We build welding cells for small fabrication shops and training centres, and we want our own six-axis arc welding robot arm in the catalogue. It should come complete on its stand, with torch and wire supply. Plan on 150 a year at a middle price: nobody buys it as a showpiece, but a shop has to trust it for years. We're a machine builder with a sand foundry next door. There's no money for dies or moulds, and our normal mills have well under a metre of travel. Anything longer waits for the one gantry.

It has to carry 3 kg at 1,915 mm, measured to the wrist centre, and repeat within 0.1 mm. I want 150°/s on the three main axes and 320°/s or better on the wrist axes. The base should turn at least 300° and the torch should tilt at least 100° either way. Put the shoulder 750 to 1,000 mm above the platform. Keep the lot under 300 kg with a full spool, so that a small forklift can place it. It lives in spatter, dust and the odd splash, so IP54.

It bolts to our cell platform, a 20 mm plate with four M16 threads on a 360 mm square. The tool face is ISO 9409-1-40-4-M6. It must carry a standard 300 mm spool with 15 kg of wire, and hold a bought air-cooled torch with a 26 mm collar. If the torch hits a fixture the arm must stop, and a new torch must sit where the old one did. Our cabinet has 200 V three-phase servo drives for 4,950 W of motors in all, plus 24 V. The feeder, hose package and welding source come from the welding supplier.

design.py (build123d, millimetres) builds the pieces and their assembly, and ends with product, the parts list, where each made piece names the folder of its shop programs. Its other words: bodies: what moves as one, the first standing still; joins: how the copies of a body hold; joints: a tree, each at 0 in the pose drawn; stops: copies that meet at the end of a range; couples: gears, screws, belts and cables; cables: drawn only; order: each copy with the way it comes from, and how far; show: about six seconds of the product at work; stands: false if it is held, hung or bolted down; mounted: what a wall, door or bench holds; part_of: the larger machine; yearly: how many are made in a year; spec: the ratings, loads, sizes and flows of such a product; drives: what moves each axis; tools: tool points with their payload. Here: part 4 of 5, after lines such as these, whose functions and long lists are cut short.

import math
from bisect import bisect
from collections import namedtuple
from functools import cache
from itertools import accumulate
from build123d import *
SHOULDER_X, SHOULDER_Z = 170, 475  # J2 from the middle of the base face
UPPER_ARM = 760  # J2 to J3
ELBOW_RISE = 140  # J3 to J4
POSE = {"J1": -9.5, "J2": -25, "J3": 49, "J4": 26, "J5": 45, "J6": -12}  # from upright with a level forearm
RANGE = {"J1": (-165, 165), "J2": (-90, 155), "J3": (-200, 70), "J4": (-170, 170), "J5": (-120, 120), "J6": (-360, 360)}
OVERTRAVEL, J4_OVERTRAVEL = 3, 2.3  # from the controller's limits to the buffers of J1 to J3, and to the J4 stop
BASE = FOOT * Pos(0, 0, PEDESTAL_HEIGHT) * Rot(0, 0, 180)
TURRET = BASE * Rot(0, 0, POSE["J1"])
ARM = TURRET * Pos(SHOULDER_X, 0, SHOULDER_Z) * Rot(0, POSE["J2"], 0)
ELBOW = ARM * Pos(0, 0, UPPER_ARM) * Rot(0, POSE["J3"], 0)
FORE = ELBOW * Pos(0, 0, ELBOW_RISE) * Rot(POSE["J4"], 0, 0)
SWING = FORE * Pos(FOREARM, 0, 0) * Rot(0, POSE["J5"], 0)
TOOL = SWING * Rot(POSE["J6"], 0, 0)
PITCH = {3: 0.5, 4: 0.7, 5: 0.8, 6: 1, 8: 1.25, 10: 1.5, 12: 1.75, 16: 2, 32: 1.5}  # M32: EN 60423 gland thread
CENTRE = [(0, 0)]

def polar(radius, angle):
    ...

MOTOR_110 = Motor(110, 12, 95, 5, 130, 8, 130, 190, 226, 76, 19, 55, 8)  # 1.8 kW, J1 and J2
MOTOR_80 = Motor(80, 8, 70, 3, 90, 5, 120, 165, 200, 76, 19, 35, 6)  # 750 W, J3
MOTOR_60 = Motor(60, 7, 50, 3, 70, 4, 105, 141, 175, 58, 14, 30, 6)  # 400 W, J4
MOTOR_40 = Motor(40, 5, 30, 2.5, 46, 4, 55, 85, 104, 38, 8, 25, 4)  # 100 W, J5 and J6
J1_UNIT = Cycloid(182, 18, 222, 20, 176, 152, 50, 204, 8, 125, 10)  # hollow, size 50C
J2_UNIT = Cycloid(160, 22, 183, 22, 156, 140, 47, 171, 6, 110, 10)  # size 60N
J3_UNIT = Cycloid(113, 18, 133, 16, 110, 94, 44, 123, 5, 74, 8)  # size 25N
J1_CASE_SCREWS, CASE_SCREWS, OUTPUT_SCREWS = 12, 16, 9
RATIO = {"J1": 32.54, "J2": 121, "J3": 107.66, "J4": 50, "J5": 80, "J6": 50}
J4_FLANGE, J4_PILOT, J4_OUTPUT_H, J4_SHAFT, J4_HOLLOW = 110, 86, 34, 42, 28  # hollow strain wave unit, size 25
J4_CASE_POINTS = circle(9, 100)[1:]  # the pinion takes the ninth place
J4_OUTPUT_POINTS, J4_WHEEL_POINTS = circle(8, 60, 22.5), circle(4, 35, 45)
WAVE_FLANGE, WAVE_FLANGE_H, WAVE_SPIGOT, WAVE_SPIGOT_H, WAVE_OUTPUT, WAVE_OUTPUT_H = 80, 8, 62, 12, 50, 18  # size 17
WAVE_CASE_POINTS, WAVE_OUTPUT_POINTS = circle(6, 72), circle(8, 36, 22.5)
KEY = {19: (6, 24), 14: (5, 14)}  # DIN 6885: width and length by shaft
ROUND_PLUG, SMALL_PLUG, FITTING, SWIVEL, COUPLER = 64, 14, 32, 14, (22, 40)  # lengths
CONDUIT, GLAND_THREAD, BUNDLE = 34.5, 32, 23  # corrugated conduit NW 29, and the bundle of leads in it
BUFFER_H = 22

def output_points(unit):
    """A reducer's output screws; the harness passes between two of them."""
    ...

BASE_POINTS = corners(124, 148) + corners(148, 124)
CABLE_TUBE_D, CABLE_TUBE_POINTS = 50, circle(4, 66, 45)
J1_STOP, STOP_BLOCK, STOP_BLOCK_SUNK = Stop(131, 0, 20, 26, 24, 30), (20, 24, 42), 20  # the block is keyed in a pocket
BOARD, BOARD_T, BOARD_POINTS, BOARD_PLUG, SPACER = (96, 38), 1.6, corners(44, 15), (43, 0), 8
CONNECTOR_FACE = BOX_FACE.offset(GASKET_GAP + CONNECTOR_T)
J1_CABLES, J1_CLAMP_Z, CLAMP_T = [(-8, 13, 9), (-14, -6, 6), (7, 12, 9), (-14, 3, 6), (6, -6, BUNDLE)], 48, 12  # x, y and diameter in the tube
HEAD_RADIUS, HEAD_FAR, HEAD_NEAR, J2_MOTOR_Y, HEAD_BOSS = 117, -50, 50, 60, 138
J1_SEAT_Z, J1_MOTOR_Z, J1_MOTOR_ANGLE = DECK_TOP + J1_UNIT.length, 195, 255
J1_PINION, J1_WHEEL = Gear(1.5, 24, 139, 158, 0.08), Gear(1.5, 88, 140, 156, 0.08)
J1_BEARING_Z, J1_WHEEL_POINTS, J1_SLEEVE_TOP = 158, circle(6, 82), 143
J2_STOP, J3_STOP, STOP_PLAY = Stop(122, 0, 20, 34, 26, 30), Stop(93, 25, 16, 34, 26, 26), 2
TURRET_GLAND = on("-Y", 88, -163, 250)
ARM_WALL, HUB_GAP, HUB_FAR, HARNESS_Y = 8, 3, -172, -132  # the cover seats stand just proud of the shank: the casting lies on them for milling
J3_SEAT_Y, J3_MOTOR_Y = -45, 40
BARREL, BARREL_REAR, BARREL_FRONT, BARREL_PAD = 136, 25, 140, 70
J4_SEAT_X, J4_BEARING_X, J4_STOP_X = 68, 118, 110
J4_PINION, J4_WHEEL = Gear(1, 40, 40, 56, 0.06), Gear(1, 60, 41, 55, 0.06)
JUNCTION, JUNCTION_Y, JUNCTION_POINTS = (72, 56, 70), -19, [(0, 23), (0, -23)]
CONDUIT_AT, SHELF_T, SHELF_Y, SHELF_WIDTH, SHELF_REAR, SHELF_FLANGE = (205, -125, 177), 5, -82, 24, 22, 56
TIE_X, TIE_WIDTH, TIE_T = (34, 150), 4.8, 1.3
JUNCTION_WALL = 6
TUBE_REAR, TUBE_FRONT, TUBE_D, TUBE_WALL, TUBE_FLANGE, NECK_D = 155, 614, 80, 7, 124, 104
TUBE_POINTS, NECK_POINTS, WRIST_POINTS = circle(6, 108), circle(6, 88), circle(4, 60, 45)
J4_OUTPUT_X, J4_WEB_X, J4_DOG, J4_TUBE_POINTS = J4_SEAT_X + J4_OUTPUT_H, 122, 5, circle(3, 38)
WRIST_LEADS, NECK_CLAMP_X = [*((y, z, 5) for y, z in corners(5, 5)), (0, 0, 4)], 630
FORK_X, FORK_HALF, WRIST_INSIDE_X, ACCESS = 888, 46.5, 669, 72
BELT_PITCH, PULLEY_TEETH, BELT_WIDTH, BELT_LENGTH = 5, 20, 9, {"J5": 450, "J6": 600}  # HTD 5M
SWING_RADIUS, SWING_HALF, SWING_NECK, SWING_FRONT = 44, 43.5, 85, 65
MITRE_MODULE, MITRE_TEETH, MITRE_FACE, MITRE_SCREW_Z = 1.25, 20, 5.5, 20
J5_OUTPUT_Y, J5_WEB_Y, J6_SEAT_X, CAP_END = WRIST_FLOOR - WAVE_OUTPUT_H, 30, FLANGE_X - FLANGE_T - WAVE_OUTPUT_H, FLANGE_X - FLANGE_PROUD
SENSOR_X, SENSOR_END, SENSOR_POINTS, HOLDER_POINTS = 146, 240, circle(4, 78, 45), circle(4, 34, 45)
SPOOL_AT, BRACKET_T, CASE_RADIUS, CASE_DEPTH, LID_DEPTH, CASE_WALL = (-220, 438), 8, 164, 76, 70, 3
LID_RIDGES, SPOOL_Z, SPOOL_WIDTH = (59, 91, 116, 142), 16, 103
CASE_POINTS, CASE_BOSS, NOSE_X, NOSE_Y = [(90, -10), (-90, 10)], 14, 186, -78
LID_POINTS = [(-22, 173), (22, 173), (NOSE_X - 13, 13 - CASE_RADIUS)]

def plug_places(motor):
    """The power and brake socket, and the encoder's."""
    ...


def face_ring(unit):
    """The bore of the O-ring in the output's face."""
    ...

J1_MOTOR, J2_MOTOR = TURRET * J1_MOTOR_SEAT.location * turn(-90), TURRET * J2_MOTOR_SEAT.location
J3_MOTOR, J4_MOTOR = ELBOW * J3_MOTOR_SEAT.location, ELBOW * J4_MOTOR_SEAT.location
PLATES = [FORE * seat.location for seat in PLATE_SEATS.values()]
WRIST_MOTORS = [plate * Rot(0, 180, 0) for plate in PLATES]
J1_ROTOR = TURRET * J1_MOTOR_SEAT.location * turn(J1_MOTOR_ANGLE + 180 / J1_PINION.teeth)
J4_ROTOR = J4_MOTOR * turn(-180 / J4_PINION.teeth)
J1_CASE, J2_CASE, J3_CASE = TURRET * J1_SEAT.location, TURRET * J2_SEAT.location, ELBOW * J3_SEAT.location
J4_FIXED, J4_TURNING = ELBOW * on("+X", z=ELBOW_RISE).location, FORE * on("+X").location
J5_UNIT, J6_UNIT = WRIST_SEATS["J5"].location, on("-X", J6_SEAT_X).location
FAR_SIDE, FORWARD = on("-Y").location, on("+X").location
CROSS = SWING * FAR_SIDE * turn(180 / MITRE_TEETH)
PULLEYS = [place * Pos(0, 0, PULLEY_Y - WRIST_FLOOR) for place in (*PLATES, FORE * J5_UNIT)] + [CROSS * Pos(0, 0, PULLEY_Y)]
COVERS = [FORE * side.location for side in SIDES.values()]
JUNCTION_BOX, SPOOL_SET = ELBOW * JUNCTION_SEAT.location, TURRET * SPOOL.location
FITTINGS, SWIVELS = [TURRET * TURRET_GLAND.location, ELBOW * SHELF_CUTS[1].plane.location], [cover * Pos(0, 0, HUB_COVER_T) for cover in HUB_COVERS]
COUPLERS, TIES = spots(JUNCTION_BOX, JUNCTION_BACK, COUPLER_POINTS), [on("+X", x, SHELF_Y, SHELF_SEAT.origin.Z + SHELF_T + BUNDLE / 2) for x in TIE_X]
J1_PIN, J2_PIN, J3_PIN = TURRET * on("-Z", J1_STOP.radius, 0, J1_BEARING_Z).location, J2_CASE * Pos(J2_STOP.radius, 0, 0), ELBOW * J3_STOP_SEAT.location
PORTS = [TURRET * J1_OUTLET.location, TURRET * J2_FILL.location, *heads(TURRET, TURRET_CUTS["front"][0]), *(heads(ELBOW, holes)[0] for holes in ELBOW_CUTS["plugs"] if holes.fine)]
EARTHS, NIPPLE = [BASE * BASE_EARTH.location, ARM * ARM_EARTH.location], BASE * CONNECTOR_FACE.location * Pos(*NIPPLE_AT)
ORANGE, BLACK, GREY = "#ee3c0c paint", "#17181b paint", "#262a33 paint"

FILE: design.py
IRON, ALLOY, MILD, C45, GEAR_STEEL = "cast iron", "aluminium 6061-T6", "mild steel S235", "steel C45", "case-hardening steel 16MnCr5"
CAST_ALLOY = "aluminium A356"


def n(name, count=1, first=1):
    """The names of a piece's copies."""
    return [f"{name}-{k}" for k in range(first, first + count)]


def one(*names, copy=1):
    return [f"{name}-{copy}" for name in names]


def point(frame, x=0, y=0, z=0):
    return [round(v, 4) for v in (frame * Pos(x, y, z)).position]


def way(frame, x=0, y=0, z=0):
    return [round(v, 6) for v in ((frame * Pos(x, y, z)).position - frame.position).normalized()]


def made(name, material, finish):
    return {name: {"folder": name.lower().replace(" ", "_"), "material": material, "finish": finish}}


def bought(name, what, finish=None, grams=None, material=None, threads=None):
    return {name: {key: value for key, value in (("bought", what), ("finish", finish), ("grams", grams), ("material", material), ("threads", threads)) if value}}


def thread(points, d, start, end, male=False, pitch=None):
    return [{"male": male, "d": d, "pitch": pitch or PITCH[d], "from": [*at, start], "to": [*at, end]} for at in points]


def servo(name, what, motor, grams):
    """An AC servo motor's parts, which share its mass."""
    end = thread(CENTRE, KEY[motor.shaft][0], -motor.shaft_l, 18 - motor.shaft_l) if motor.shaft in KEY else None
    return {**bought(f"{name} stator", what, BLACK, round(0.54 * grams), "aluminium"), **bought(f"{name} rotor", what, "steel", round(0.22 * grams), "steel", end),
            **bought(f"{name} brake", what, BLACK, round(0.17 * grams), "steel"), **bought(f"{name} encoder", what, "#25272c plastic", round(0.05 * grams), "PBT-GF30"),
            **bought(f"{name} plug", what, BLACK, 75 if motor is MOTOR_110 else 4, "PBT-GF30")}


def cycloid(axis, what, unit, grams, pinion, pinion_grams):
    return {**bought(f"{axis} reducer case", what, "blackened steel", round(0.32 * grams), "steel"), **bought(f"{axis} main bearing", what, "steel", round(1.6 * unit.output), "steel"),
            **bought(f"{axis} reducer carrier", what, "steel", round(0.58 * grams), "steel", thread(output_points(unit), unit.output_screw, unit.length, unit.length - 19)),
            **bought(pinion, what, "steel", pinion_grams, "steel", thread(J1_WHEEL_POINTS, 5, J1_SLEEVE_TOP, 132) if unit is J1_UNIT else None),
            **o_ring(f"{axis} case O-ring", unit.spigot - 3), **o_ring(f"{axis} output O-ring", face_ring(unit))}


def wrist_unit(axis):
    what = f"strain wave reducer size 17, {RATIO[axis]}:1, with crossed-roller bearing and input shaft"
    return {**bought(f"{axis} circular spline", what, "steel", 330, "steel"), **bought(f"{axis} wave generator", what, "steel", 100, "steel"),
            **bought(f"{axis} flexspline", what, "steel", 190, "steel", thread(WAVE_OUTPUT_POINTS, 3, -WAVE_OUTPUT_H, 9.5 - WAVE_OUTPUT_H))}


def o_ring(name, bore):
    return bought(name, f"ORING {bore}x2", "black rubber", material="rubber NBR")


def ball_bearing(name, what, grams=None):
    return {**bought(f"{name} inner ring", what, "steel", grams and round(0.4 * grams), "steel"), **bought(f"{name} outer ring", what, "steel", grams and round(0.6 * grams), "steel")}


def buffered_stop(axis, stop):
    return {**bought(f"{axis} stop pin", f"dowel pin ISO 8733 {stop.pin}x{stop.depth + stop.height}, unhardened", "steel", round(0.0062 * stop.pin ** 2 * (stop.depth + stop.height)), "steel"),
            **bought(f"{axis} buffer", f"polyurethane buffer sleeve {stop.pin}x{stop.buffer}x{BUFFER_H}, 90 Shore A", "#d8b43c plastic", round(stop.buffer / 3), "TPU")}


def coupler(name, coding):
    """An M12 socket of the junction box, and its plug; the side that comes from the cabinet has the female contacts."""
    return {**bought(f"{name} socket", f"keyed panel socket M12x1, male, {coding}", "steel", 14, "brass", thread(CENTRE, 12, 9, -JUNCTION_WALL, True, 1)),
            **bought(f"{name} plug", f"keyed plug M12x1, female, {coding}", "black plastic", 12, "PA6-GF30", thread(CENTRE, 12, 1, 9.5, False, 1))}


def oil_seal(name, size, grams):
    return bought(name, f"radial shaft seal DIN 3760 {size} NBR", "black rubber", grams, "rubber NBR")


# Every screw on the arm goes in with medium threadlocker, which also seals the threads of the drives; clamped faces of the grease rooms, the wrist, the forearm tube's rear end, the junction box and the base's foot get flange sealant.
CAP_SCREWS = {
    "M3x6": ["Board screw"], "M3x8": ["J4 tube screw"], "M3x12": ["J4 wheel screw", "Trunnion screw"], "M3x16": ["J5 output screw"], "M3x20": ["Flange screw"],
    "M4x8": ["Connector screw"], "M4x10": ["J1 tube screw", "Wrist motor screw"], "M4x12": ["Connector plate screw", "Cover screw", "Plate screw"],
    "M4x14": ["J4 motor screw"], "M4x16": ["Cheek screw", "Sensor screw"], "M4x60": ["J6 cap screw"], "M4x70": ["Junction box screw"],
    "M5x10": ["Earth screw"], "M5x16": ["J1 wheel screw", "Hub cover screw", "J4 pinion screw"], "M5x20": ["J3 motor screw"], "M5x25": ["J3 case screw", "Holder screw", "Jaw screw"],
    "M5x30": ["J4 output screw"], "M5x40": ["Lid screw"], "M5x50": ["J4 case screw"],
    "M6x16": ["J1 pinion screw", "Insulator screw"], "M6x20": ["Spool case screw"], "M6x25": ["Neck screw", "Wrist screw", "Jaw foot screw"], "M6x30": ["Tube screw"],
    "M6x35": ["J2 case screw"], "M6x65": ["Input gear screw"],
    "M8x25": ["Main motor screw"], "M8x35": ["J1 case screw", "J3 output screw"], "M8x45": ["Stop block screw"],
    "M10x30": ["Post screw"], "M10x35": ["J1 output screw", "J2 output screw"], "M12x30": ["Spool hub screw"], "M12x40": ["Base screw"],
}
J4_REDUCER = f"hollow strain wave reducer size 25, {RATIO['J4']}:1, with crossed-roller bearing"
CONNECTOR_SET, SENSOR, TORCH = "heavy-duty connector 16B, 72 poles and earth, 250 V 10 A", "torch shock sensor with break switch 24 V", "air-cooled robot MIG torch 350 A"
SPOOL_HUB, SWIVEL_FITTING = "spool hub for 300 mm spools, with friction brake", "swivel conduit fitting M32x1.5, NW 29"

PIECES = {
    **made("Pedestal foot", MILD, GREY), **made("Pedestal column", MILD, GREY), **made("Pedestal top", MILD, GREY),
    **made("Base", IRON, ORANGE), **made("Turret", IRON, ORANGE), **made("Upper arm", CAST_ALLOY, ORANGE), **made("Elbow housing", CAST_ALLOY, ORANGE),
    **made("Forearm tube", CAST_ALLOY, ORANGE), **made("Wrist neck", ALLOY, ORANGE), **made("Wrist housing", CAST_ALLOY, ORANGE), **made("Wrist cover", CAST_ALLOY, ORANGE),
    **made("Swing body", CAST_ALLOY, ORANGE), **made("Shoulder cover", ALLOY, ORANGE), **made("Elbow cover", ALLOY, ORANGE),
    **made("Connector plate", MILD, "zinc steel"), **made("Battery board", "FR4", "green plastic"), **made("J1 stop block", C45, "blackened steel"), **made("J1 cable tube", MILD, "zinc steel"),
    **made("J1 pinion", GEAR_STEEL, "steel"), **made("J1 wheel", GEAR_STEEL, "steel"), **made("J4 pinion", GEAR_STEEL, "steel"), **made("J4 wheel", GEAR_STEEL, "steel"),
    **made("J4 hollow shaft", C45, ORANGE), **made("J4 cable tube", MILD, "zinc steel"), **made("Junction box", ALLOY, BLACK),
    **made("Cover gasket", "rubber NBR", "black rubber"), **made("Motor plate", MILD, "zinc steel"), **made("Pulley", ALLOY, "aluminium"), **made("Pulley ring", ALLOY, "aluminium"),
    **made("Trunnion", C45, "steel"), **made("Bearing cap", ALLOY, "aluminium"), **made("Cross shaft", C45, "steel"), **made("J6 shaft", C45, "steel"),

    **made("J6 housing", ALLOY, "aluminium"), **made("J6 cap", ALLOY, "aluminium"), **made("Tool flange", "stainless steel 303", "steel"), **made("Insulating flange", "phenolic laminate", "black plastic"),
    **made("Torch holder", ALLOY, "aluminium"), **made("Fixed jaw", ALLOY, "aluminium"), **made("Clamping jaw", ALLOY, "aluminium"),
    **made("Spool bracket", MILD, BLACK), **made("Wire guide post", "acetal (POM)", "#eee6cc plastic"),
    **made("Battery lid", ALLOY, ORANGE), **made("Battery gasket", "rubber NBR", "black rubber"),
    **made("Connector gasket", "rubber NBR", "black rubber"), **made("Shoulder gasket", "rubber NBR", "black rubber"), **made("Elbow gasket", "rubber NBR", "black rubber"), **made("Conduit bracket", MILD, BLACK),
    **made("J4 stop screw", "alloy steel 42CrMo4", "blackened steel"),

    **servo("Main motor", "AC servo motor 110 flange, 200 V 1.8 kW 6 Nm, with thermal protector, 24 V brake and absolute encoder", MOTOR_110, 7500),
    **servo("J3 motor", "AC servo motor 80 flange, 200 V 750 W 2.4 Nm, with thermal protector, 24 V brake and absolute encoder", MOTOR_80, 3500),
    **servo("J4 motor", "AC servo motor 60 flange, 200 V 400 W 1.27 Nm, with thermal protector, 24 V brake and absolute encoder", MOTOR_60, 1800),
    **servo("Wrist motor", "AC servo motor 40 flange, 200 V 100 W 0.32 Nm, with thermal protector, 24 V brake and absolute encoder", MOTOR_40, 680),
    **cycloid("J1", f"hollow cycloidal reducer size 50C, {RATIO['J1']}:1", J1_UNIT, 14900, "J1 centre gear", 890),
    **cycloid("J2", f"cycloidal reducer size 60N, {RATIO['J2']}:1", J2_UNIT, 8900, "J2 input gear", 300),
    **cycloid("J3", f"cycloidal reducer size 25N, {RATIO['J3']}:1", J3_UNIT, 3800, "J3 input gear", 230),
    **bought("J4 circular spline", J4_REDUCER, "steel", 1050, "steel", thread(J4_CASE_POINTS, 5, 0, 17)),
    **bought("J4 flexspline", J4_REDUCER, "steel", 700, "steel", thread(J4_OUTPUT_POINTS, 5, J4_OUTPUT_H, J4_OUTPUT_H - 13)),
    **bought("J4 wave generator", J4_REDUCER, "steel", 350, "steel", thread(J4_WHEEL_POINTS, 3, -18, -9)),
    **wrist_unit("J5"), **wrist_unit("J6"),
    **bought("Mitre gear", "hardened mitre gear, module 1.25, 20 teeth", "steel", 32, "steel", [{"male": False, "d": 3, "pitch": 0.5, "from": [0, 10, MITRE_SCREW_Z], "to": [0, 4, MITRE_SCREW_Z]}]),
    **{f"{axis} belt": {"bought": f"timing belt HTD {length}-5M-{BELT_WIDTH}", "finish": "black rubber", "material": "rubber CR", "grams": length // 30} for axis, length in BELT_LENGTH.items()},
    **ball_bearing("J1 wheel bearing", "ball bearing 6813 C3", 130), **ball_bearing("J4 bearing", "ball bearing 6818-2RS C3", 280), **ball_bearing("J5 bearing", "ball bearing 6807-2RS C3", 30),
    **ball_bearing("Small bearing", "ball bearing 688-2RS C3", 5),
    **oil_seal("J1 oil seal", "50x65x8", 18), **oil_seal("J4 oil seal", "100x120x8", 45), **oil_seal("J4 tube seal", "25x35x7", 6), **oil_seal("J6 oil seal", "50x62x7", 12),
    **o_ring("Cable tube O-ring", CABLE_TUBE_D), **o_ring("J4 tube O-ring", 25),
    **o_ring("Main motor O-ring", MOTOR_110.spigot), **o_ring("J3 motor O-ring", MOTOR_80.spigot), **o_ring("J4 motor O-ring", MOTOR_60.spigot),
    **bought("Sealing cap", "end sealing cap VK 72x7, a steel cup in an NBR skin", "black rubber", 30, "rubber NBR"),
    **bought("Grease plug", "screw plug DIN 908 M10x1", "blackened steel", 7, "steel", thread(CENTRE, 10, 0, -8, True, 1)),
    **bought("Plug ring", "sealing ring DIN 7603 A 10x14x1", "copper", 0.6, "copper"),
    **bought("J4 screw seal", "bonded seal 5.7x9x1", "zinc steel", 0.25, "steel"), **bought("J4 stop seal", "bonded seal 12.7x18x1.5", "zinc steel", 1.2, "steel"),
    **bought("Grease nipple", "bulkhead grease nipple M10x1 with hose spigot", "zinc steel", 14, "steel", thread(CENTRE, 10, 0, -7, True, 1)),
    **bought("Grease elbow", "swivel elbow M10x1, precoated, for 8 mm grease hose", "brass", 24, "brass", thread(CENTRE, 10, 0, -7, True, 1)),
    **bought("Earth lug", "ring cable lug 5-2.5, angled", "zinc steel", 2, "copper"), **bought("Earth washer", "serrated washer DIN 6798 A 5.3", "zinc steel", 0.25, "steel"),
    **bought("Key", "parallel key DIN 6885 6x6x24", "steel", 7, "steel"), **bought("J4 key", "parallel key DIN 6885 5x5x14", "steel", 3, "steel"),
    **bought("J1 pinion washer", "shaft end washer 6.6x26x2", "steel", 8, "steel"), **bought("J4 pinion washer", "shaft end washer 5.5x20x1.5", "steel", 3, "steel"),
    **buffered_stop("J1", J1_STOP), **buffered_stop("J2", J2_STOP), **buffered_stop("J3", J3_STOP), **bought("J4 stop pin", "hardened dowel pin ISO 8734 5x14", "steel", 2, "steel"),
    **bought("Base dowel", "ISO2338 10x26"), **bought("Tube dowel", "ISO2338 6x16"), **bought("Wrist dowel", "ISO2338 6x60"), **bought("Tool dowel", "ISO2338 6x16"), **bought("Torch pin", "ISO2338 4x12"),
    **bought("J2 output washer", "heavy washer DIN 7349 10.5", "steel", 13, "steel"), **bought("J3 output washer", "heavy washer DIN 7349 8.4", "steel", 9, "steel"),
    **bought("Battery lid screw", "ISO10642 M4x12", "zinc steel"), **bought("Conduit bracket screw", "ISO10642 M6x16", "blackened steel"),
    **bought("Press nut", "press-in nut M8 with knurled shank and flange", "zinc steel", 4, "steel", thread(CENTRE, 8, 1.5, -BRACKET_T)),
    **{name: {"bought": f"ISO4762 {size}", "finish": "blackened steel"} for size, names in CAP_SCREWS.items() for name in names},
    "Anchor screw": {"bought": "ISO4762 M16x40", "finish": "blackened steel", "hosted": True},
    **bought("Bracket bolt", "ISO4017 M12x30", "zinc steel"), **bought("Bracket washer", "ISO7089 M12", "zinc steel"), **bought("Plate washer", "ISO7089 M4"),
    **bought("Insulator washer", "ISO7089 M6"),
    **bought("Pulley set screw", "ISO4026 M3x8"), **bought("Set screw", "ISO4026 M3x6"),
    **bought("Board spacer", "hexagon spacer M3x8, male and female", "brass", 2, "brass", thread(CENTRE, 3, SPACER, 2) + thread(CENTRE, 3, 0, -4, True)),
    **bought("Connector housing", CONNECTOR_SET, "#b4b8bc paint", 260, "aluminium"), **bought("Connector hood", CONNECTOR_SET, "#b4b8bc paint", 300, "aluminium"),
    **bought("J1 cable sleeve", "cable protection sleeve 44x42 with collar", "white plastic", 19, "HDPE"), **bought("J4 cable sleeve", "cable protection sleeve 22x20.5 with collar and snap barb", "white plastic", 6, "HDPE"),
    **bought("J1 cable clamp", "slit multi-cable grommet 44 mm", "black rubber", 17, "rubber NBR"), **bought("Wrist cable clamp", "slit multi-cable grommet 34 mm", "black rubber", 12, "rubber NBR"),
    **bought("Conduit fitting", "conduit fitting M32x1.5, NW 29, with cable grip", "black plastic", 30, "PA6", thread(CENTRE, GLAND_THREAD, 0, -8, True)),
    **bought("Swivel base", SWIVEL_FITTING, "black plastic", 15, "PA6", thread(CENTRE, GLAND_THREAD, 0, -8, True)), **bought("Swivel socket", SWIVEL_FITTING, "black plastic", 20, "PA6"),
    "Cable tie": {"bought": "cable tie 4.8x160", "finish": "black plastic", "material": "PA6", "grams": 1, "flexible": True},
    **coupler("Lead", "M-coded, 5 poles and earth, 630 V 8 A"), **coupler("Signal", "A-coded, 8 poles, screened, 30 V 2 A"), **coupler("Sensor lead", "B-coded, 5 poles, 60 V 4 A"),
    **bought("Sensor socket", "sensor socket M16x1.5, 60 V 4 A, with its angled plug", "black plastic", 18, "PA6-GF30", thread(CENTRE, 16, 0, -9, True, 1.5)),
    **bought("Shock sensor body", SENSOR, "aluminium", 480, "aluminium"), **bought("Shock sensor bellows", SENSOR, "#1e8fdc plastic", 30, "PVC"),
    **bought("Shock sensor plug", SENSOR, "black plastic", 4, "PA6"), **bought("Shock sensor stub", SENSOR, "aluminium", 120, "aluminium", thread(HOLDER_POINTS, 5, SENSOR_END, SENSOR_END - 12)),
    **bought("Torch handle", TORCH, "black plastic", 220, "PA6-GF30"), **bought("Torch nut", TORCH, "chrome", 35, "brass"),
    **bought("Torch neck", TORCH, "brass", 225, "brass"), **bought("Torch nozzle", TORCH, "#7a4a28 paint", 80, "copper"),
    **bought("Spool case", "enclosure for 300 mm wire spools, back shell", "#202126 plastic", 640, "PP", thread(CASE_POINTS, 6, 0, CASE_BOSS) + thread(LID_POINTS, 5, CASE_DEPTH, CASE_DEPTH - 20)),
    **bought("Spool lid", "enclosure for 300 mm wire spools, lid", "#202126 plastic", 620, "PP"),
    **bought("Spool hub axle", SPOOL_HUB, "zinc steel", 520, "steel", thread(CENTRE, 12, 0, 30)),
    **bought("Spool hub drum", SPOOL_HUB, "black plastic", 200, "PA6", thread(CENTRE, 50, 135, 115, True, 3)),
    **bought("Spool hub nut", "spool retaining nut M50x3", "black plastic", 45, "PA6", thread(CENTRE, 50, 133, SPOOL_Z + SPOOL_WIDTH, False, 3)),
    "Wire spool": {"bought": "welding wire 1.2 mm on an S300 spool, 15 kg", "finish": "copper", "material": "steel", "grams": 15700, "prop": True},
}


def casing(name, copy=1):
    """A motor's parts that stand still."""
    return one(f"{name} stator", f"{name} brake", f"{name} encoder", copy=copy) + n(f"{name} plug", 2, 2 * copy - 1)


def pulley_set(copy):
    return one("Pulley", "Pulley set screw", *["Pulley ring"] * (copy <= 2), copy=copy)


def reducer_case(axis, screws):
    return one(f"{axis} reducer case", f"{axis} case O-ring") + n(f"{axis} main bearing", 2) + n(f"{axis} case screw", screws)


def reducer_output(axis):
    return one(f"{axis} reducer carrier", f"{axis} output O-ring") + n(f"{axis} output washer", OUTPUT_SCREWS) + n(f"{axis} output screw", OUTPUT_SCREWS)


LEAD_SOCKETS, LEAD_PLUGS = (n(f"Lead {half}", 2) + n(f"Signal {half}", 2) + one(f"Sensor lead {half}") for half in ("socket", "plug"))
BODIES = {
    "base": one("Base"),
    "turret": one("Turret", "J1 wheel bearing outer ring", "J1 oil seal", "J1 stop pin", "J1 buffer", "J2 stop pin", "J2 buffer", "Conduit fitting", "Spool bracket", "Wire guide post", "Post screw",
                  "Spool case", "Spool hub axle", "Spool hub screw", "Spool lid") + reducer_case("J1", J1_CASE_SCREWS) + reducer_case("J2", CASE_SCREWS)
    + casing("Main motor") + casing("Main motor", 2) + n("Main motor O-ring", 2) + n("Main motor screw", 8) + n("Grease plug", 3) + n("Plug ring", 3)
    + n("Press nut", 2) + n("Bracket washer", 2) + n("Bracket bolt", 2) + n("Spool case screw", 2) + n("Lid screw", 3),
    "upper arm": one("Upper arm", "Shoulder cover", "Elbow cover", "Shoulder gasket", "Elbow gasket") + reducer_output("J2") + reducer_output("J3") + n("Hub cover screw", 8) + n("Swivel base", 2)
    + one("Earth lug", "Earth washer", "Earth screw", copy=2),
    "elbow": one("Elbow housing", "J3 stop pin", "J3 buffer", "J3 motor O-ring", "J4 motor O-ring", "J4 circular spline", "J4 bearing outer ring", "J4 oil seal", "J4 tube seal", "J4 stop screw",
                 "J4 stop seal", "Junction box", "Conduit bracket") + reducer_case("J3", CASE_SCREWS) + casing("J3 motor") + casing("J4 motor") + n("J3 motor screw", 4) + n("J4 motor screw", 4)
    + n("J4 case screw", 8) + n("Junction box screw", 2) + n("J4 screw seal", 8) + n("Grease plug", 4, 4) + n("Plug ring", 4, 4) + ["Conduit fitting-2"]
    + LEAD_SOCKETS + LEAD_PLUGS + n("Conduit bracket screw", 2) + n("Cable tie", 2),
    "forearm": one("Forearm tube", "J4 flexspline", "J4 hollow shaft", "J4 bearing inner ring", "J4 stop pin", "J4 cable tube", "Wrist neck", "Wrist housing", "Sealing cap", "J5 belt", "J6 belt",
                   "J5 circular spline", "Bearing cap", "J5 bearing outer ring", "J4 tube O-ring", "J4 cable sleeve", "Wrist cable clamp", "Tube dowel", "Wrist dowel", "Sensor socket")
    + n("J4 output screw", 8) + n("J4 tube screw", 3) + n("Tube screw", 6) + n("Neck screw", 6) + n("Wrist screw", 4)
    + n("Cover gasket", 2) + n("Wrist cover", 2) + n("Cover screw", 14) + n("Motor plate", 2) + n("Plate washer", 6) + n("Plate screw", 6)
    + casing("Wrist motor") + casing("Wrist motor", 2) + n("Wrist motor screw", 8) + n("Cheek screw", 12),
    "swing body": one("Swing body", "J5 flexspline", "Trunnion", "J5 bearing inner ring", "J6 housing", "J6 circular spline", "J6 cap", "J6 oil seal")
    + n("J5 output screw", 8) + n("Trunnion screw", 4) + n("Small bearing outer ring", 3) + n("J6 cap screw", 6),
    "tool": one("Tool flange", "J6 flexspline", "Tool dowel", "Insulating flange", "Shock sensor body", "Shock sensor bellows", "Shock sensor stub", "Torch holder", "Fixed jaw", "Clamping jaw",
                "Shock sensor plug", "Torch pin", "Torch handle", "Torch nut", "Torch neck", "Torch nozzle") + n("Flange screw", 8) + n("Insulator washer", 4) + n("Insulator screw", 4) + n("Sensor screw", 4)
    + n("Holder screw", 4) + n("Jaw foot screw", 2) + n("Jaw screw", 2),
    "J1 input": one("J1 centre gear", "J1 wheel", "J1 wheel bearing inner ring") + n("J1 wheel screw", 6),
    "J1 rotor": one("Main motor rotor", "Key", "J1 pinion", "J1 pinion washer", "J1 pinion screw"),
    "J2 rotor": one("Main motor rotor", "Key", copy=2) + one("J2 input gear", "Input gear screw"),
    "J3 rotor": one("J3 motor rotor", "J3 input gear") + ["Key-3", "Input gear screw-2"],
    "J4 input": one("J4 wave generator", "J4 wheel") + n("J4 wheel screw", 4),
    "J4 rotor": one("J4 motor rotor", "J4 key", "J4 pinion", "J4 pinion washer", "J4 pinion screw"),
    "J5 input": one("J5 wave generator") + pulley_set(3),
    "J5 rotor": ["Wrist motor rotor-1"] + pulley_set(1),
    "J6 input": one("J6 wave generator", "J6 shaft") + ["Mitre gear-2", "Small bearing inner ring-3"] + n("Set screw", 2, 2),
    "J6 cross shaft": one("Cross shaft", "Mitre gear", "Set screw") + n("Small bearing inner ring", 2) + pulley_set(4),
    "J6 rotor": ["Wrist motor rotor-2"] + pulley_set(2),
    "shoulder swivel": ["Swivel socket-1"],
    "elbow swivel": ["Swivel socket-2"],
    "spool": one("Spool hub drum", "Wire spool", "Spool hub nut"),
}


def hinge(name, carrier, body, frame, axis=(0, 0, 1), **more):
    limits = {"range": [end - POSE[name] for end in RANGE[name]]} if name in RANGE else {}
    return {"name": name, "type": "hinge", "on": carrier, "moves": body, "at": point(frame), "axis": way(frame, *axis), **limits, **more}


JOINTS = [
    hinge("J1", "base", "turret", BASE * Pos(0, 0, J1_SEAT_Z)),
    hinge("J2", "turret", "upper arm", ARM * Pos(0, HEAD_FAR, 0), (0, 1, 0)),
    hinge("J3", "upper arm", "elbow", ELBOW * Pos(0, J3_SEAT_Y, 0), (0, 1, 0)),
    hinge("J4", "elbow", "forearm", FORE * Pos(J4_OUTPUT_X, 0, 0), (1, 0, 0)),
    hinge("J5", "forearm", "swing body", SWING, (0, 1, 0)),
    hinge("J6", "swing body", "tool", TOOL * Pos(J6_SEAT_X, 0, 0), (1, 0, 0)),
    hinge("J1 input", "turret", "J1 input", TURRET * Pos(0, 0, J1_BEARING_Z)), hinge("J1 rotor", "turret", "J1 rotor", J1_MOTOR),
    hinge("J2 rotor", "turret", "J2 rotor", J2_MOTOR), hinge("J3 rotor", "elbow", "J3 rotor", J3_MOTOR),
    hinge("J4 input", "elbow", "J4 input", J4_FIXED * Pos(0, 0, J4_SEAT_X)), hinge("J4 rotor", "elbow", "J4 rotor", J4_MOTOR, (0, 0, -1)),
    hinge("J5 input", "forearm", "J5 input", FORE * J5_UNIT), hinge("J5 rotor", "forearm", "J5 rotor", PLATES[0]),
    hinge("J6 input", "swing body", "J6 input", SWING * FORWARD * Pos(0, 0, J6_SEAT_X)), hinge("J6 cross shaft", "swing body", "J6 cross shaft", CROSS * Pos(0, 0, SWING_HALF)),
    hinge("J6 rotor", "forearm", "J6 rotor", PLATES[1]),
    hinge("shoulder swivel", "upper arm", "shoulder swivel", SWIVELS[0] * Pos(0, 0, SWIVEL)), hinge("elbow swivel", "upper arm", "elbow swivel", SWIVELS[1] * Pos(0, 0, SWIVEL)),
    hinge("spool", "turret", "spool", SPOOL_SET * Pos(0, 0, 60), holds_by=one("Spool hub axle", "Spool hub drum")),
]
COUPLES = [
    {"follows": "J1 input", "drive": "J1", "ratio": -RATIO["J1"], "between": one("J1 centre gear", "J1 reducer carrier"), "unit": True},
    {"follows": "J1 rotor", "drive": "J1 input", "ratio": -J1_WHEEL.teeth / J1_PINION.teeth, "between": one("J1 pinion", "J1 wheel")},
    {"follows": "J2 rotor", "drive": "J2", "ratio": RATIO["J2"], "between": one("J2 input gear", "J2 reducer carrier"), "unit": True},
    {"follows": "J3 rotor", "drive": "J3", "ratio": -RATIO["J3"], "between": one("J3 input gear", "J3 reducer carrier"), "unit": True},
    {"follows": "J4 input", "drive": "J4", "ratio": -RATIO["J4"], "between": one("J4 wave generator", "J4 flexspline"), "unit": True},
    {"follows": "J4 rotor", "drive": "J4 input", "ratio": -J4_WHEEL.teeth / J4_PINION.teeth, "between": one("J4 pinion", "J4 wheel")},
    {"follows": "J5 input", "drive": "J5", "ratio": -RATIO["J5"], "between": one("J5 wave generator", "J5 flexspline"), "unit": True},
    {"follows": "J5 rotor", "drive": "J5 input", "between": ["Pulley-1", "Pulley-3"], "belt": "J5 belt-1"},
    {"follows": "J6 input", "drive": "J6", "ratio": -RATIO["J6"], "between": one("J6 wave generator", "J6 flexspline"), "unit": True},
    {"follows": "J6 cross shaft", "drive": "J6 input", "ratio": -1, "between": n("Mitre gear", 2)},
    # The cross shaft rides in the swing body, so the J6 motor also turns with J5, one turn to one, and the controller makes up for it
    {"follows": "J6 rotor", "drive": "J6 cross shaft", "between": ["Pulley-2", "Pulley-4"], "belt": "J6 belt-1"},
]
# Rated and peak torque: the motor's, through the gearing at 65 to 80 per cent, or the reducer's rating where that is less.
# In work the controller's ramps keep the main bearings within their moments for starts and stops; the peaks come only in an emergency stop, within their momentary ones.
DRIVES = [{"joint": joint, "by": one(f"{motor} stator", f"{motor} rotor", copy=copy), "rated": rated, "peak": peak, "speed": speed, "brake": True, **more}
          for joint, motor, copy, rated, peak, speed, more in (
              ("J1", "Main motor", 1, 490, 1225, 150, {}), ("J2", "Main motor", 2, 580, 1500, 150, {}), ("J3", "J3 motor", 1, 205, 610, 160, {}),
              ("J4", "J4 motor", 1, 39, 98, 360, {}), ("J5", "Wrist motor", 1, 17.5, 43, 320, {}), ("J6", "Wrist motor", 2, 10.5, 31, 450, {"with": "J5"}))]
STOPS = [{"joint": joint, "at": end + side * beyond - POSE[joint], "between": one(*pair)} for joint, beyond, pair in (
    ("J1", OVERTRAVEL, ("J1 buffer", "J1 stop block")), ("J2", OVERTRAVEL, ("J2 buffer", "Upper arm")), ("J3", OVERTRAVEL, ("J3 buffer", "Upper arm")),
    ("J4", J4_OVERTRAVEL, ("J4 stop pin", "J4 stop screw"))) for side, end in zip((-1, 1), RANGE[joint])]
PRESSED = [
    one("J1 wheel bearing inner ring", "J1 wheel"), one("J4 bearing outer ring", "Elbow housing"), one("J5 bearing outer ring", "Bearing cap"),
    *([f"Small bearing inner ring-{k}", f"{shaft}-1"] for k, shaft in enumerate(("Cross shaft", "Cross shaft", "J6 shaft"), 1)),
    one("J1 oil seal", "Turret"), one("J4 oil seal", "Elbow housing"), one("J4 tube seal", "Elbow housing"), one("Sealing cap", "Wrist housing"), one("J6 oil seal", "J6 cap"),
    one("J1 stop pin", "Turret"), one("J2 stop pin", "Turret"), one("J3 stop pin", "Elbow housing"), one("J4 stop pin", "J4 hollow shaft"),
    *(one(f"{axis} buffer", f"{axis} stop pin") for axis in ("J1", "J2", "J3")),
    *([dowel, "Pedestal top-1"] for dowel in n("Base dowel", 2)), one("Tube dowel", "J4 hollow shaft"), one("Wrist dowel", "Forearm tube"), one("Tool dowel", "Tool flange"), one("Torch pin", "Fixed jaw"),
    one("J1 cable clamp", "J1 cable tube"), one("Wrist cable clamp", "Wrist neck"), *(one("Pulley ring", "Pulley", copy=k) for k in (1, 2)), *([nut, "Spool bracket-1"] for nut in n("Press nut", 2)),
]
JOINS = [
    *([*pair, "press"] for pair in PRESSED),
    *([*one("Pedestal column", plate), "weld"] for plate in ("Pedestal foot", "Pedestal top")),  # MAG fillet welds of 6 mm, all round
    [*one("Torch neck", "Clamping jaw"), "clamp"], [*one("J1 cable sleeve", "J1 cable tube"), "rests"], [*one("J4 cable sleeve", "J4 cable tube"), "snap"],
    *([tie, "Conduit bracket-1", "tie"] for tie in n("Cable tie", 2)),
]


def put(copies, frame=None, axis=(0, 0, 1), travel=80):
    """One step of the assembly: these copies come from that side of the frame."""
    return {"put": [copies] if isinstance(copies, str) else copies, **({"from": way(frame, *axis), "travel": travel} if frame else {})}


def slip(copy, frame, *moves):
    """A piece that is brought in from the side, then pushed home."""
    return {"put": [copy], "path": [[b - a for a, b in zip(point(frame), point(frame, *move))] for move in moves]}


def group(name, *steps):
    return {"group": name, "steps": list(steps)}


X, Y, Z, BACK, FAR, DOWN = (1, 0, 0), (0, 1, 0), (0, 0, 1), (-1, 0, 0), (0, -1, 0), (0, 0, -1)


def rings(name, copy=1):
    return one(f"{name} inner ring", f"{name} outer ring", copy=copy)


def cycloid_steps(axis, frame, pinion=()):
    return [put(one(f"{axis} reducer case", f"{axis} reducer carrier") + n(f"{axis} main bearing", 2) + list(pinion)),
            {"put": one(f"{axis} case O-ring"), "in_place": "opened"}, put(one(f"{axis} output O-ring"), frame, Z, 10)]


def motor_steps(name, copy, frame, key, gear, fixing):
    return [put(casing(name, copy) + one(f"{name} rotor", copy=copy)), put(one(f"{name} O-ring", copy=copy), frame, DOWN), put(key, frame, X, 12), put(gear, frame, DOWN),
            *(put(copy, frame, DOWN) for copy in fixing)]


def plug_steps(*copies):
    return [put(f"{name}-{k}", PORTS[k - 1], Z, 30) for k in copies for name in ("Plug ring", "Grease plug")]


def earth_steps(copy):
    return [put(f"{name}-{copy}", EARTHS[copy - 1], Z, 60) for name in ("Earth lug", "Earth washer", "Earth screw")]


def pulley_steps(copy):
    place = PULLEYS[copy - 1]
    flanged = [group(f"pulley {copy}", put(f"Pulley-{copy}"), put(f"Pulley ring-{copy}", place, Z, 10)), put(f"@pulley {copy}", place, Z, 30)]
    return [*(flanged if copy <= 2 else [put(f"Pulley-{copy}", place, Z, 30)]), slip(f"Pulley set screw-{copy}", place, (0, 16, 0), (0, 0, 30))]


def stop_steps(axis, place):
    return [put(f"{axis} stop pin-1", place), put(f"{axis} buffer-1", place)]


def wrist_motor_steps(copy):
    plate = PLATES[copy - 1]
    return [group(f"wrist motor {copy}", put(casing("Wrist motor", copy) + [f"Wrist motor rotor-{copy}"]), put(f"Motor plate-{copy}", plate, Z, 40),
                  put(n("Wrist motor screw", 4, 4 * copy - 3), plate, DOWN, 120), *pulley_steps(copy)),
            put(f"@wrist motor {copy}", plate, Z, 140), put(n("Plate washer", 3, 3 * copy - 2), plate, Z, 30), put(n("Plate screw", 3, 3 * copy - 2), plate, Z, 40)]


ORDER = [
    put("Pedestal foot-1"), put("Pedestal column-1", BASE), put("Pedestal top-1", BASE), put(n("Anchor screw", 4), BASE), put(n("Base dowel", 2), BASE),
    group("J1 reducer", *cycloid_steps("J1", J1_CASE, one("J1 centre gear")), put("J1 wheel-1", BASE), put(n("J1 wheel screw", 6), BASE), put(rings("J1 wheel bearing"), BASE)),
    group("turret", put("Turret-1"), put("J1 oil seal-1", BASE, Z, 30), *stop_steps("J1", J1_PIN), *stop_steps("J2", J2_PIN),
          put("@J1 reducer", BASE, DOWN, 100), put(n("J1 case screw", J1_CASE_SCREWS), BASE, DOWN)),
    group("battery lid", put("Battery lid-1"), put(n("Board spacer", 4), BASE, DOWN, 20), put("Battery board-1", BASE, DOWN, 20), put(n("Board screw", 4), BASE, DOWN, 20)),
    # The insert is wired from below, and the slit clamp goes in last, when the leads' slack has been drawn up into the turret.
    group("base", put("Base-1"), put("J1 stop block-1", BASE), put("Stop block screw-1", BASE), put("@turret", BASE, Z, 120), put(n("J1 output screw", OUTPUT_SCREWS), BASE, DOWN),
          put("Cable tube O-ring-1", BASE, DOWN), put("J1 cable tube-1", BASE, DOWN, 220), put(n("J1 tube screw", 4), BASE, DOWN),
          put("J1 cable sleeve-1", BASE, Z, 420), put("Grease elbow-1", BASE, DOWN), *earth_steps(1), put("Connector gasket-1", BASE, BACK), put("Connector plate-1", BASE, BACK), put(n("Connector plate screw", 6), BASE, BACK),
          put(one("Connector housing", "Connector hood"), BASE, BACK), put(n("Connector screw", 4), BASE, BACK), put("Grease nipple-1", BASE, BACK), put("J1 cable clamp-1", BASE, DOWN),
          put("Battery gasket-1", BASE), put("@battery lid", BASE, Z, 60), put(n("Battery lid screw", 4), BASE)),
    put("@base", BASE), *(slip(f"Base screw-{k}", BASE, (0, 0, 60), (x, y, 0)) for k, (x, y) in enumerate(BASE_POINTS, 1)),
    *plug_steps(1, 2, 3), put("Conduit fitting-1", TURRET, FAR, 30),
    group("J1 motor", *motor_steps("Main motor", 1, J1_ROTOR, "Key-1", "J1 pinion-1", one("J1 pinion washer", "J1 pinion screw"))),
    put("@J1 motor", BASE, Z, 420), put(n("Main motor screw", 4), BASE, Z, 260),
    group("J2 reducer", *cycloid_steps("J2", J2_CASE)), put("@J2 reducer", TURRET, FAR), put(n("J2 case screw", CASE_SCREWS), TURRET, FAR),
    put("Upper arm-1", TURRET, FAR, 120), put(n("J2 output washer", OUTPUT_SCREWS), TURRET, FAR), put(n("J2 output screw", OUTPUT_SCREWS), TURRET, FAR, 110), *earth_steps(2),
    group("J2 motor", *motor_steps("Main motor", 2, J2_MOTOR, "Key-2", "J2 input gear-1", ["Input gear screw-1"])),
    put("@J2 motor", TURRET, Y, 220), put(n("Main motor screw", 4, 5), TURRET, Y, 240),

    group("J3 reducer", *cycloid_steps("J3", J3_CASE)),
    group("J4 reducer", put(one("J4 circular spline", "J4 flexspline", "J4 wave generator")), put("J4 wheel-1", FORE, BACK), put(n("J4 wheel screw", 4), FORE, BACK)),
    group("J4 shaft", put("J4 hollow shaft-1"), put("J4 stop pin-1", FORE, DOWN, 30), put("Tube dowel-1", FORE, X, 30)),
    group("J4 motor", *motor_steps("J4 motor", 1, J4_ROTOR, "J4 key-1", "J4 pinion-1", one("J4 pinion washer", "J4 pinion screw"))),
    group("junction box", put("Junction box-1"), put(LEAD_SOCKETS, FORE, X, 100)),
    group("elbow", put("Elbow housing-1"), *stop_steps("J3", J3_PIN), put("@J3 reducer", ELBOW, FAR), put(n("J3 case screw", CASE_SCREWS), ELBOW, FAR),
          put("@J4 reducer", FORE, X, 130), put(n("J4 screw seal", 8), FORE, BACK), put(n("J4 case screw", 8), FORE, BACK),
          put(rings("J4 bearing"), FORE, X), put("J4 oil seal-1", FORE, X), put("J4 tube seal-1", FORE, BACK, 30),
          put("@J4 shaft", FORE, X), put(n("J4 output screw", 8), FORE, X), put("J4 tube O-ring-1", FORE, X),
          put("J4 cable tube-1", FORE, X, 160), put(n("J4 tube screw", 3), FORE, X), put("J4 cable sleeve-1", FORE, X, 160),
          put("J4 stop seal-1", ELBOW, Z, 50), put("J4 stop screw-1", ELBOW, Z, 50), *plug_steps(4, 5, 6, 7),
          put("Conduit bracket-1", ELBOW, Z, 90), put(n("Conduit bracket screw", 2), ELBOW, Z, 90), put("Conduit fitting-2", ELBOW, FAR, 30),
          put("@J4 motor", FORE, BACK), put(n("J4 motor screw", 4), FORE, BACK, 200)),
    put("@elbow", ELBOW, Y, 100), put(n("J3 output washer", OUTPUT_SCREWS), ELBOW, FAR), put(n("J3 output screw", OUTPUT_SCREWS), ELBOW, FAR, 110),
    group("J3 motor", *motor_steps("J3 motor", 1, J3_MOTOR, "Key-3", "J3 input gear-1", ["Input gear screw-2"])), put("@J3 motor", ELBOW, Y, 160), put(n("J3 motor screw", 4), ELBOW, Y, 220),
    put(one("Shoulder gasket", "Elbow gasket"), ARM, FAR), put(one("Shoulder cover", "Elbow cover"), ARM, FAR), put(n("Hub cover screw", 8), ARM, FAR), *(put(one("Swivel base", "Swivel socket", copy=k), ARM, FAR) for k in (1, 2)),

    group("cross shaft", put("Cross shaft-1"), put(rings("Small bearing", 2), CROSS, Z, 40)),
    group("trunnion", put("Trunnion-1"), put("@cross shaft", CROSS, Z), put(rings("Small bearing"), CROSS, DOWN, 30), put("Mitre gear-1", CROSS, DOWN, 30), put("Set screw-1", CROSS, Y, 12)),
    group("bearing cap", put("Bearing cap-1"), put(rings("J5 bearing"), CROSS, DOWN, 20)),
    group("J6 shaft", put("J6 shaft-1"), put(rings("Small bearing", 3), SWING, BACK, 30)),
    group("J6 reducer", put(one("J6 circular spline", "J6 flexspline", "J6 wave generator")), put("@J6 shaft", SWING, BACK, 30), put("Set screw-3", SWING, Z, 12)),
    group("J6 drive", put("J6 housing-1"), put("@J6 reducer", SWING, X, 100), put("Mitre gear-2", SWING, BACK, 30), put("Set screw-2", SWING, Z, 12)),
    group("J6 cap", put("J6 cap-1"), put("J6 oil seal-1", SWING, X, 20)),
    group("tool flange", put("Tool flange-1"), put("Tool dowel-1", TOOL, X)),
    # Tube and wrist are built, wired and run on the bench, and come off the elbow as one, by the six screws in the flutes.
    group("forearm", put("Forearm tube-1"), put("Wrist dowel-1", FORE, X), put("Wrist neck-1", FORE, X), put(n("Neck screw", 6), FORE, X), put("Wrist cable clamp-1", FORE, X, 40),
          put("Wrist housing-1", FORE, X, 40), put(n("Wrist screw", 4), FORE, X, 420), put("Sensor socket-1", FORE, Z, 30), put("Sealing cap-1", FORE, X, 160),
          put("Swing body-1", SWING, X, 130), put(one("J5 circular spline", "J5 flexspline", "J5 wave generator"), FORE, Y), put(n("Cheek screw", 6), FORE, Y), put(n("J5 output screw", 8), FORE, FAR, 130),
          put("@trunnion", FORE, FAR), put(n("Trunnion screw", 4), FORE, FAR), put("@bearing cap", FORE, FAR), put(n("Cheek screw", 6, 7), FORE, FAR),
          put("@J6 drive", SWING, X), put("@J6 cap", SWING, X), put(n("J6 cap screw", 6), SWING, X), put("@tool flange", SWING, X), put(n("Flange screw", 8), SWING, X),
          *pulley_steps(3), *pulley_steps(4), *wrist_motor_steps(1), *wrist_motor_steps(2),
          {"put": one("J5 belt", "J6 belt"), "in_place": "wound"},  # each is hooked round the motor's pulley, slipped over the driven one's open end with the motor slid forward, then tensioned
          *(step for k, side in enumerate(COVERS) for step in (put(f"Cover gasket-{k + 1}", side), put(f"Wrist cover-{k + 1}", side), put(n("Cover screw", 7, 7 * k + 1), side)))),
    put("@forearm", FORE, X, 40), *(slip(f"Tube screw-{k}", FORE, (140, 0, 0), (0, y, z)) for k, (y, z) in enumerate(TUBE_POINTS, 1)),
    slip("@junction box", ELBOW, (-6, 0, 0), (0, 0, 90)),
    put(n("Junction box screw", 2), FORE, BACK, 100), put(LEAD_PLUGS, FORE, BACK, 20), {"put": n("Cable tie", 2), "in_place": "tied"},

    put("Insulating flange-1", TOOL, X), put(n("Insulator washer", 4), TOOL, X), put(n("Insulator screw", 4), TOOL, X),
    put(one("Shock sensor body", "Shock sensor plug", "Shock sensor bellows", "Shock sensor stub"), TOOL, X), put(n("Sensor screw", 4), TOOL, X, 120),
    put("Torch holder-1", TOOL, X), put(n("Holder screw", 4), TOOL, X), put("Fixed jaw-1", TOOL, Z), put(n("Jaw foot screw", 2), TOOL, DOWN), put("Torch pin-1", TOOL, FAR, 30),
    put(one("Torch handle", "Torch nut", "Torch neck", "Torch nozzle"), TOOL, Y), put("Clamping jaw-1", TOOL, Y), put(n("Jaw screw", 2), TOOL, Y),
    group("spool hub", put("Spool bracket-1"), put(n("Press nut", 2), TURRET, Y), put(one("Spool case", "Wire guide post"), TURRET, Y), put(n("Spool case screw", 2) + one("Post screw"), TURRET, FAR),
          put(one("Spool hub axle", "Spool hub drum"), TURRET, Y, 100), put("Spool hub screw-1", TURRET, FAR)),
    put("@spool hub", TURRET, Y, 160), put(n("Bracket washer", 2), TURRET, Y), put(n("Bracket bolt", 2), TURRET, Y),
    put("Wire spool-1", TURRET, Y, 140), put("Spool hub nut-1", TURRET, Y), put("Spool lid-1", TURRET, Y), put(n("Lid screw", 3), TURRET, Y, 100),
]


def via(body, frame, *points, bend=None):
    """A cable's corners on one body; bend: their radius, where it is not the cable's own."""
    return [(body, (frame * Pos(*at)).position, bend) for at in points]


def bent(route, bend):
    """(body, point, heading) along straight runs, with a bend at each corner."""
    through = [(*route[0][:2], route[1][1] - route[0][1])]
    for (_, before, _), (body, corner, own), (_, after, _) in zip(route, route[1:], route[2:]):
        radius, a, b = own or bend, (corner - before).normalized(), (after - corner).normalized()
        half = math.radians(a.get_angle(b)) / 2
        middle = [(body, corner + (b - a).normalized() * (radius / math.cos(half) - radius), a + b)] if half > 0.4 else []
        through += [(body, corner - a * radius * math.tan(half), a), *middle, (body, corner + b * radius * math.tan(half), b)] if half > 0.08 else [(body, corner, a + b)]
    through.append((*route[-1][:2], route[-1][1] - route[-2][1]))
    return [(body, at, heading.normalized()) for body, at, heading in through]


def laid(d, through, finish="black rubber"):
    return {"d": d, "finish": finish, "through": [[body, [round(v, 2) for v in at], [round(v, 4) for v in heading]] for body, at, heading in through]}


def cable(d, route, **more):
    return laid(d, bent(route, BEND * d), **more)


def up_j1(k, contact, low, high):
    """From a contact of the connector, under the deck and up the J1 tube."""
    (x, y, _), (side, z) = J1_CABLES[k], contact
    return via("base", BASE, (INSERT_X, side, z), (-140, y, z - 6), (-85, y, low), (x, y, low), (x, y, J1_CLAMP_Z + CLAMP_T)) + via("turret", TURRET, (x, y, high))


def to_plug(body, motor, size, k, back):
    """The last corner before a motor's plug, and the plug's end."""
    length = ROUND_PLUG if size is MOTOR_110 else SMALL_PLUG - 2
    return via(body, motor * plug_places(size)[k].location, (0, 0, length + back), (0, 0, length))


def in_bundle(place):
    """A lead's way from the connector to the end of the shelf. place: in the ring of nine, or None for the middle."""
    side, up = (0, 0) if place is None else polar(BUNDLE_RING, 40 * place)
    across, last, through = Vector(way(ELBOW, 0, 1, 0)), BUNDLE_WAY[-1][2], []
    for body, at, heading in BUNDLE_WAY[::-1]:
        across -= (last + heading) * (across.dot(heading) / (1 + last.dot(heading)))
        through.append((body, at + across * side + across.cross(heading) * up, last := heading))
    return through[::-1]


def bundled(d, place, turn_x, drop, *onward):
    """On from the shelf, to turn in behind the junction box."""
    through = in_bundle(place)
    body, end, _ = through[-1]
    x, y, z = (ELBOW.inverse() * Pos(end)).position
    fan = via(body, ELBOW, (x, y, z), (x - 12, y, z), (turn_x, SHELF_Y + 1.5 * (y - SHELF_Y), z - drop))
    return laid(d, through + bent(fan + sum(onward, []), BEND * d)[1:])


def to_coupler(d, place, turn_x, drop, k):
    return bundled(d, place, turn_x, drop, via("elbow", COUPLERS[k], (0, 0, BARREL_REAR - JUNCTION[2] - turn_x), (0, 0, COUPLER[1])))


def along_j4(k, coupler):
    """From a socket of the junction box, along the J4 centre line, where it only twists, and through the neck's clamp."""
    y, z, _ = WRIST_LEADS[k]
    return (via("elbow", COUPLERS[coupler], (0, 0, -COUPLER[0]), (0, 0, -COUPLER[0] - 8)) + via("elbow", ELBOW * Pos(0, 0, ELBOW_RISE), (BARREL_REAR - 10, 0.72 * y, 0.72 * z))
            + via("forearm", FORE, (J4_WEB_X + 14, 0.72 * y, 0.72 * z), (420, 3 * y, 3 * z), (TUBE_FRONT, y, z), (NECK_CLAMP_X, y, z), (WRIST_INSIDE_X - 2, y, z)))


def wrist_lead(k, coupler, copy, socket, high):
    """Over or under the motors to the room's front and back: the motor comes out of its window with its plugs on."""
    plug = (FORE.inverse() * WRIST_MOTORS[copy - 1] * plug_places(MOTOR_40)[socket].location * Pos(0, 0, SMALL_PLUG / 2 - 1)).position
    run = plug.Y - math.copysign(32, plug.Y)
    return cable(5, along_j4(k, coupler) + via("forearm", FORE, (698, run, high), (HAIRPIN_X, run, high), (HAIRPIN_X, plug.Y, high), (plug.X, plug.Y, high),
                                               (plug.X, plug.Y, math.copysign(SMALL_PLUG / 2, high))))

def arm_earth():
    """In the bundle as far as the upper arm's first hub."""
    through = in_bundle(4)
    k = next(k for k, (body, *_) in enumerate(through) if body == "upper arm")
    _, start, heading = through[k]
    return laid(4, through[:k + 1] + bent([("upper arm", start, None), ("upper arm", start + heading * 10, None), *via("upper arm", EARTHS[1], (-9, 0, 19), (-9, 0, 9))], BEND * 4)[1:], "green plastic")


INSERT_X, HAIRPIN_X, BEND = CONNECTOR_FACE.origin.X + 14, 868, 3.1  # no lead bends tighter than 3.1 of its diameters
BUNDLE_RING, BUNDLE_BEND, CONDUIT_BEND, LOOP_Y = 8.25, 34, 104, -332
GLAND_X, _, GLAND_Z = TURRET_GLAND.origin
SHOULDER_LOOP = via("turret", TURRET, (GLAND_X, LOOP_Y, GLAND_Z), (SHOULDER_X, LOOP_Y, SHOULDER_Z), bend=CONDUIT_BEND)
ELBOW_LOOP = via("elbow", ELBOW, (0, LOOP_Y, 0), (CONDUIT_AT[0], LOOP_Y, CONDUIT_AT[2]), bend=CONDUIT_BEND)
BUNDLE_Z = TIES[0].origin.Z
BUNDLE_WAY = bent(up_j1(4, (-5, 36), 12.5, 235) + via("turret", TURRET, (44, 0, 340), (72, -78, 335), (GLAND_X, -88, GLAND_Z)) + SHOULDER_LOOP
                  + via("upper arm", ARM, (0, HARNESS_Y, 0), (0, HARNESS_Y - 6, UPPER_ARM / 2), (0, HARNESS_Y, UPPER_ARM)) + ELBOW_LOOP
                  + via("elbow", ELBOW, (CONDUIT_AT[0], SHELF_Y, CONDUIT_AT[2]), (TIE_X[1] + 10, SHELF_Y, BUNDLE_Z), (SHELF_REAR, SHELF_Y, BUNDLE_Z)), BUNDLE_BEND)
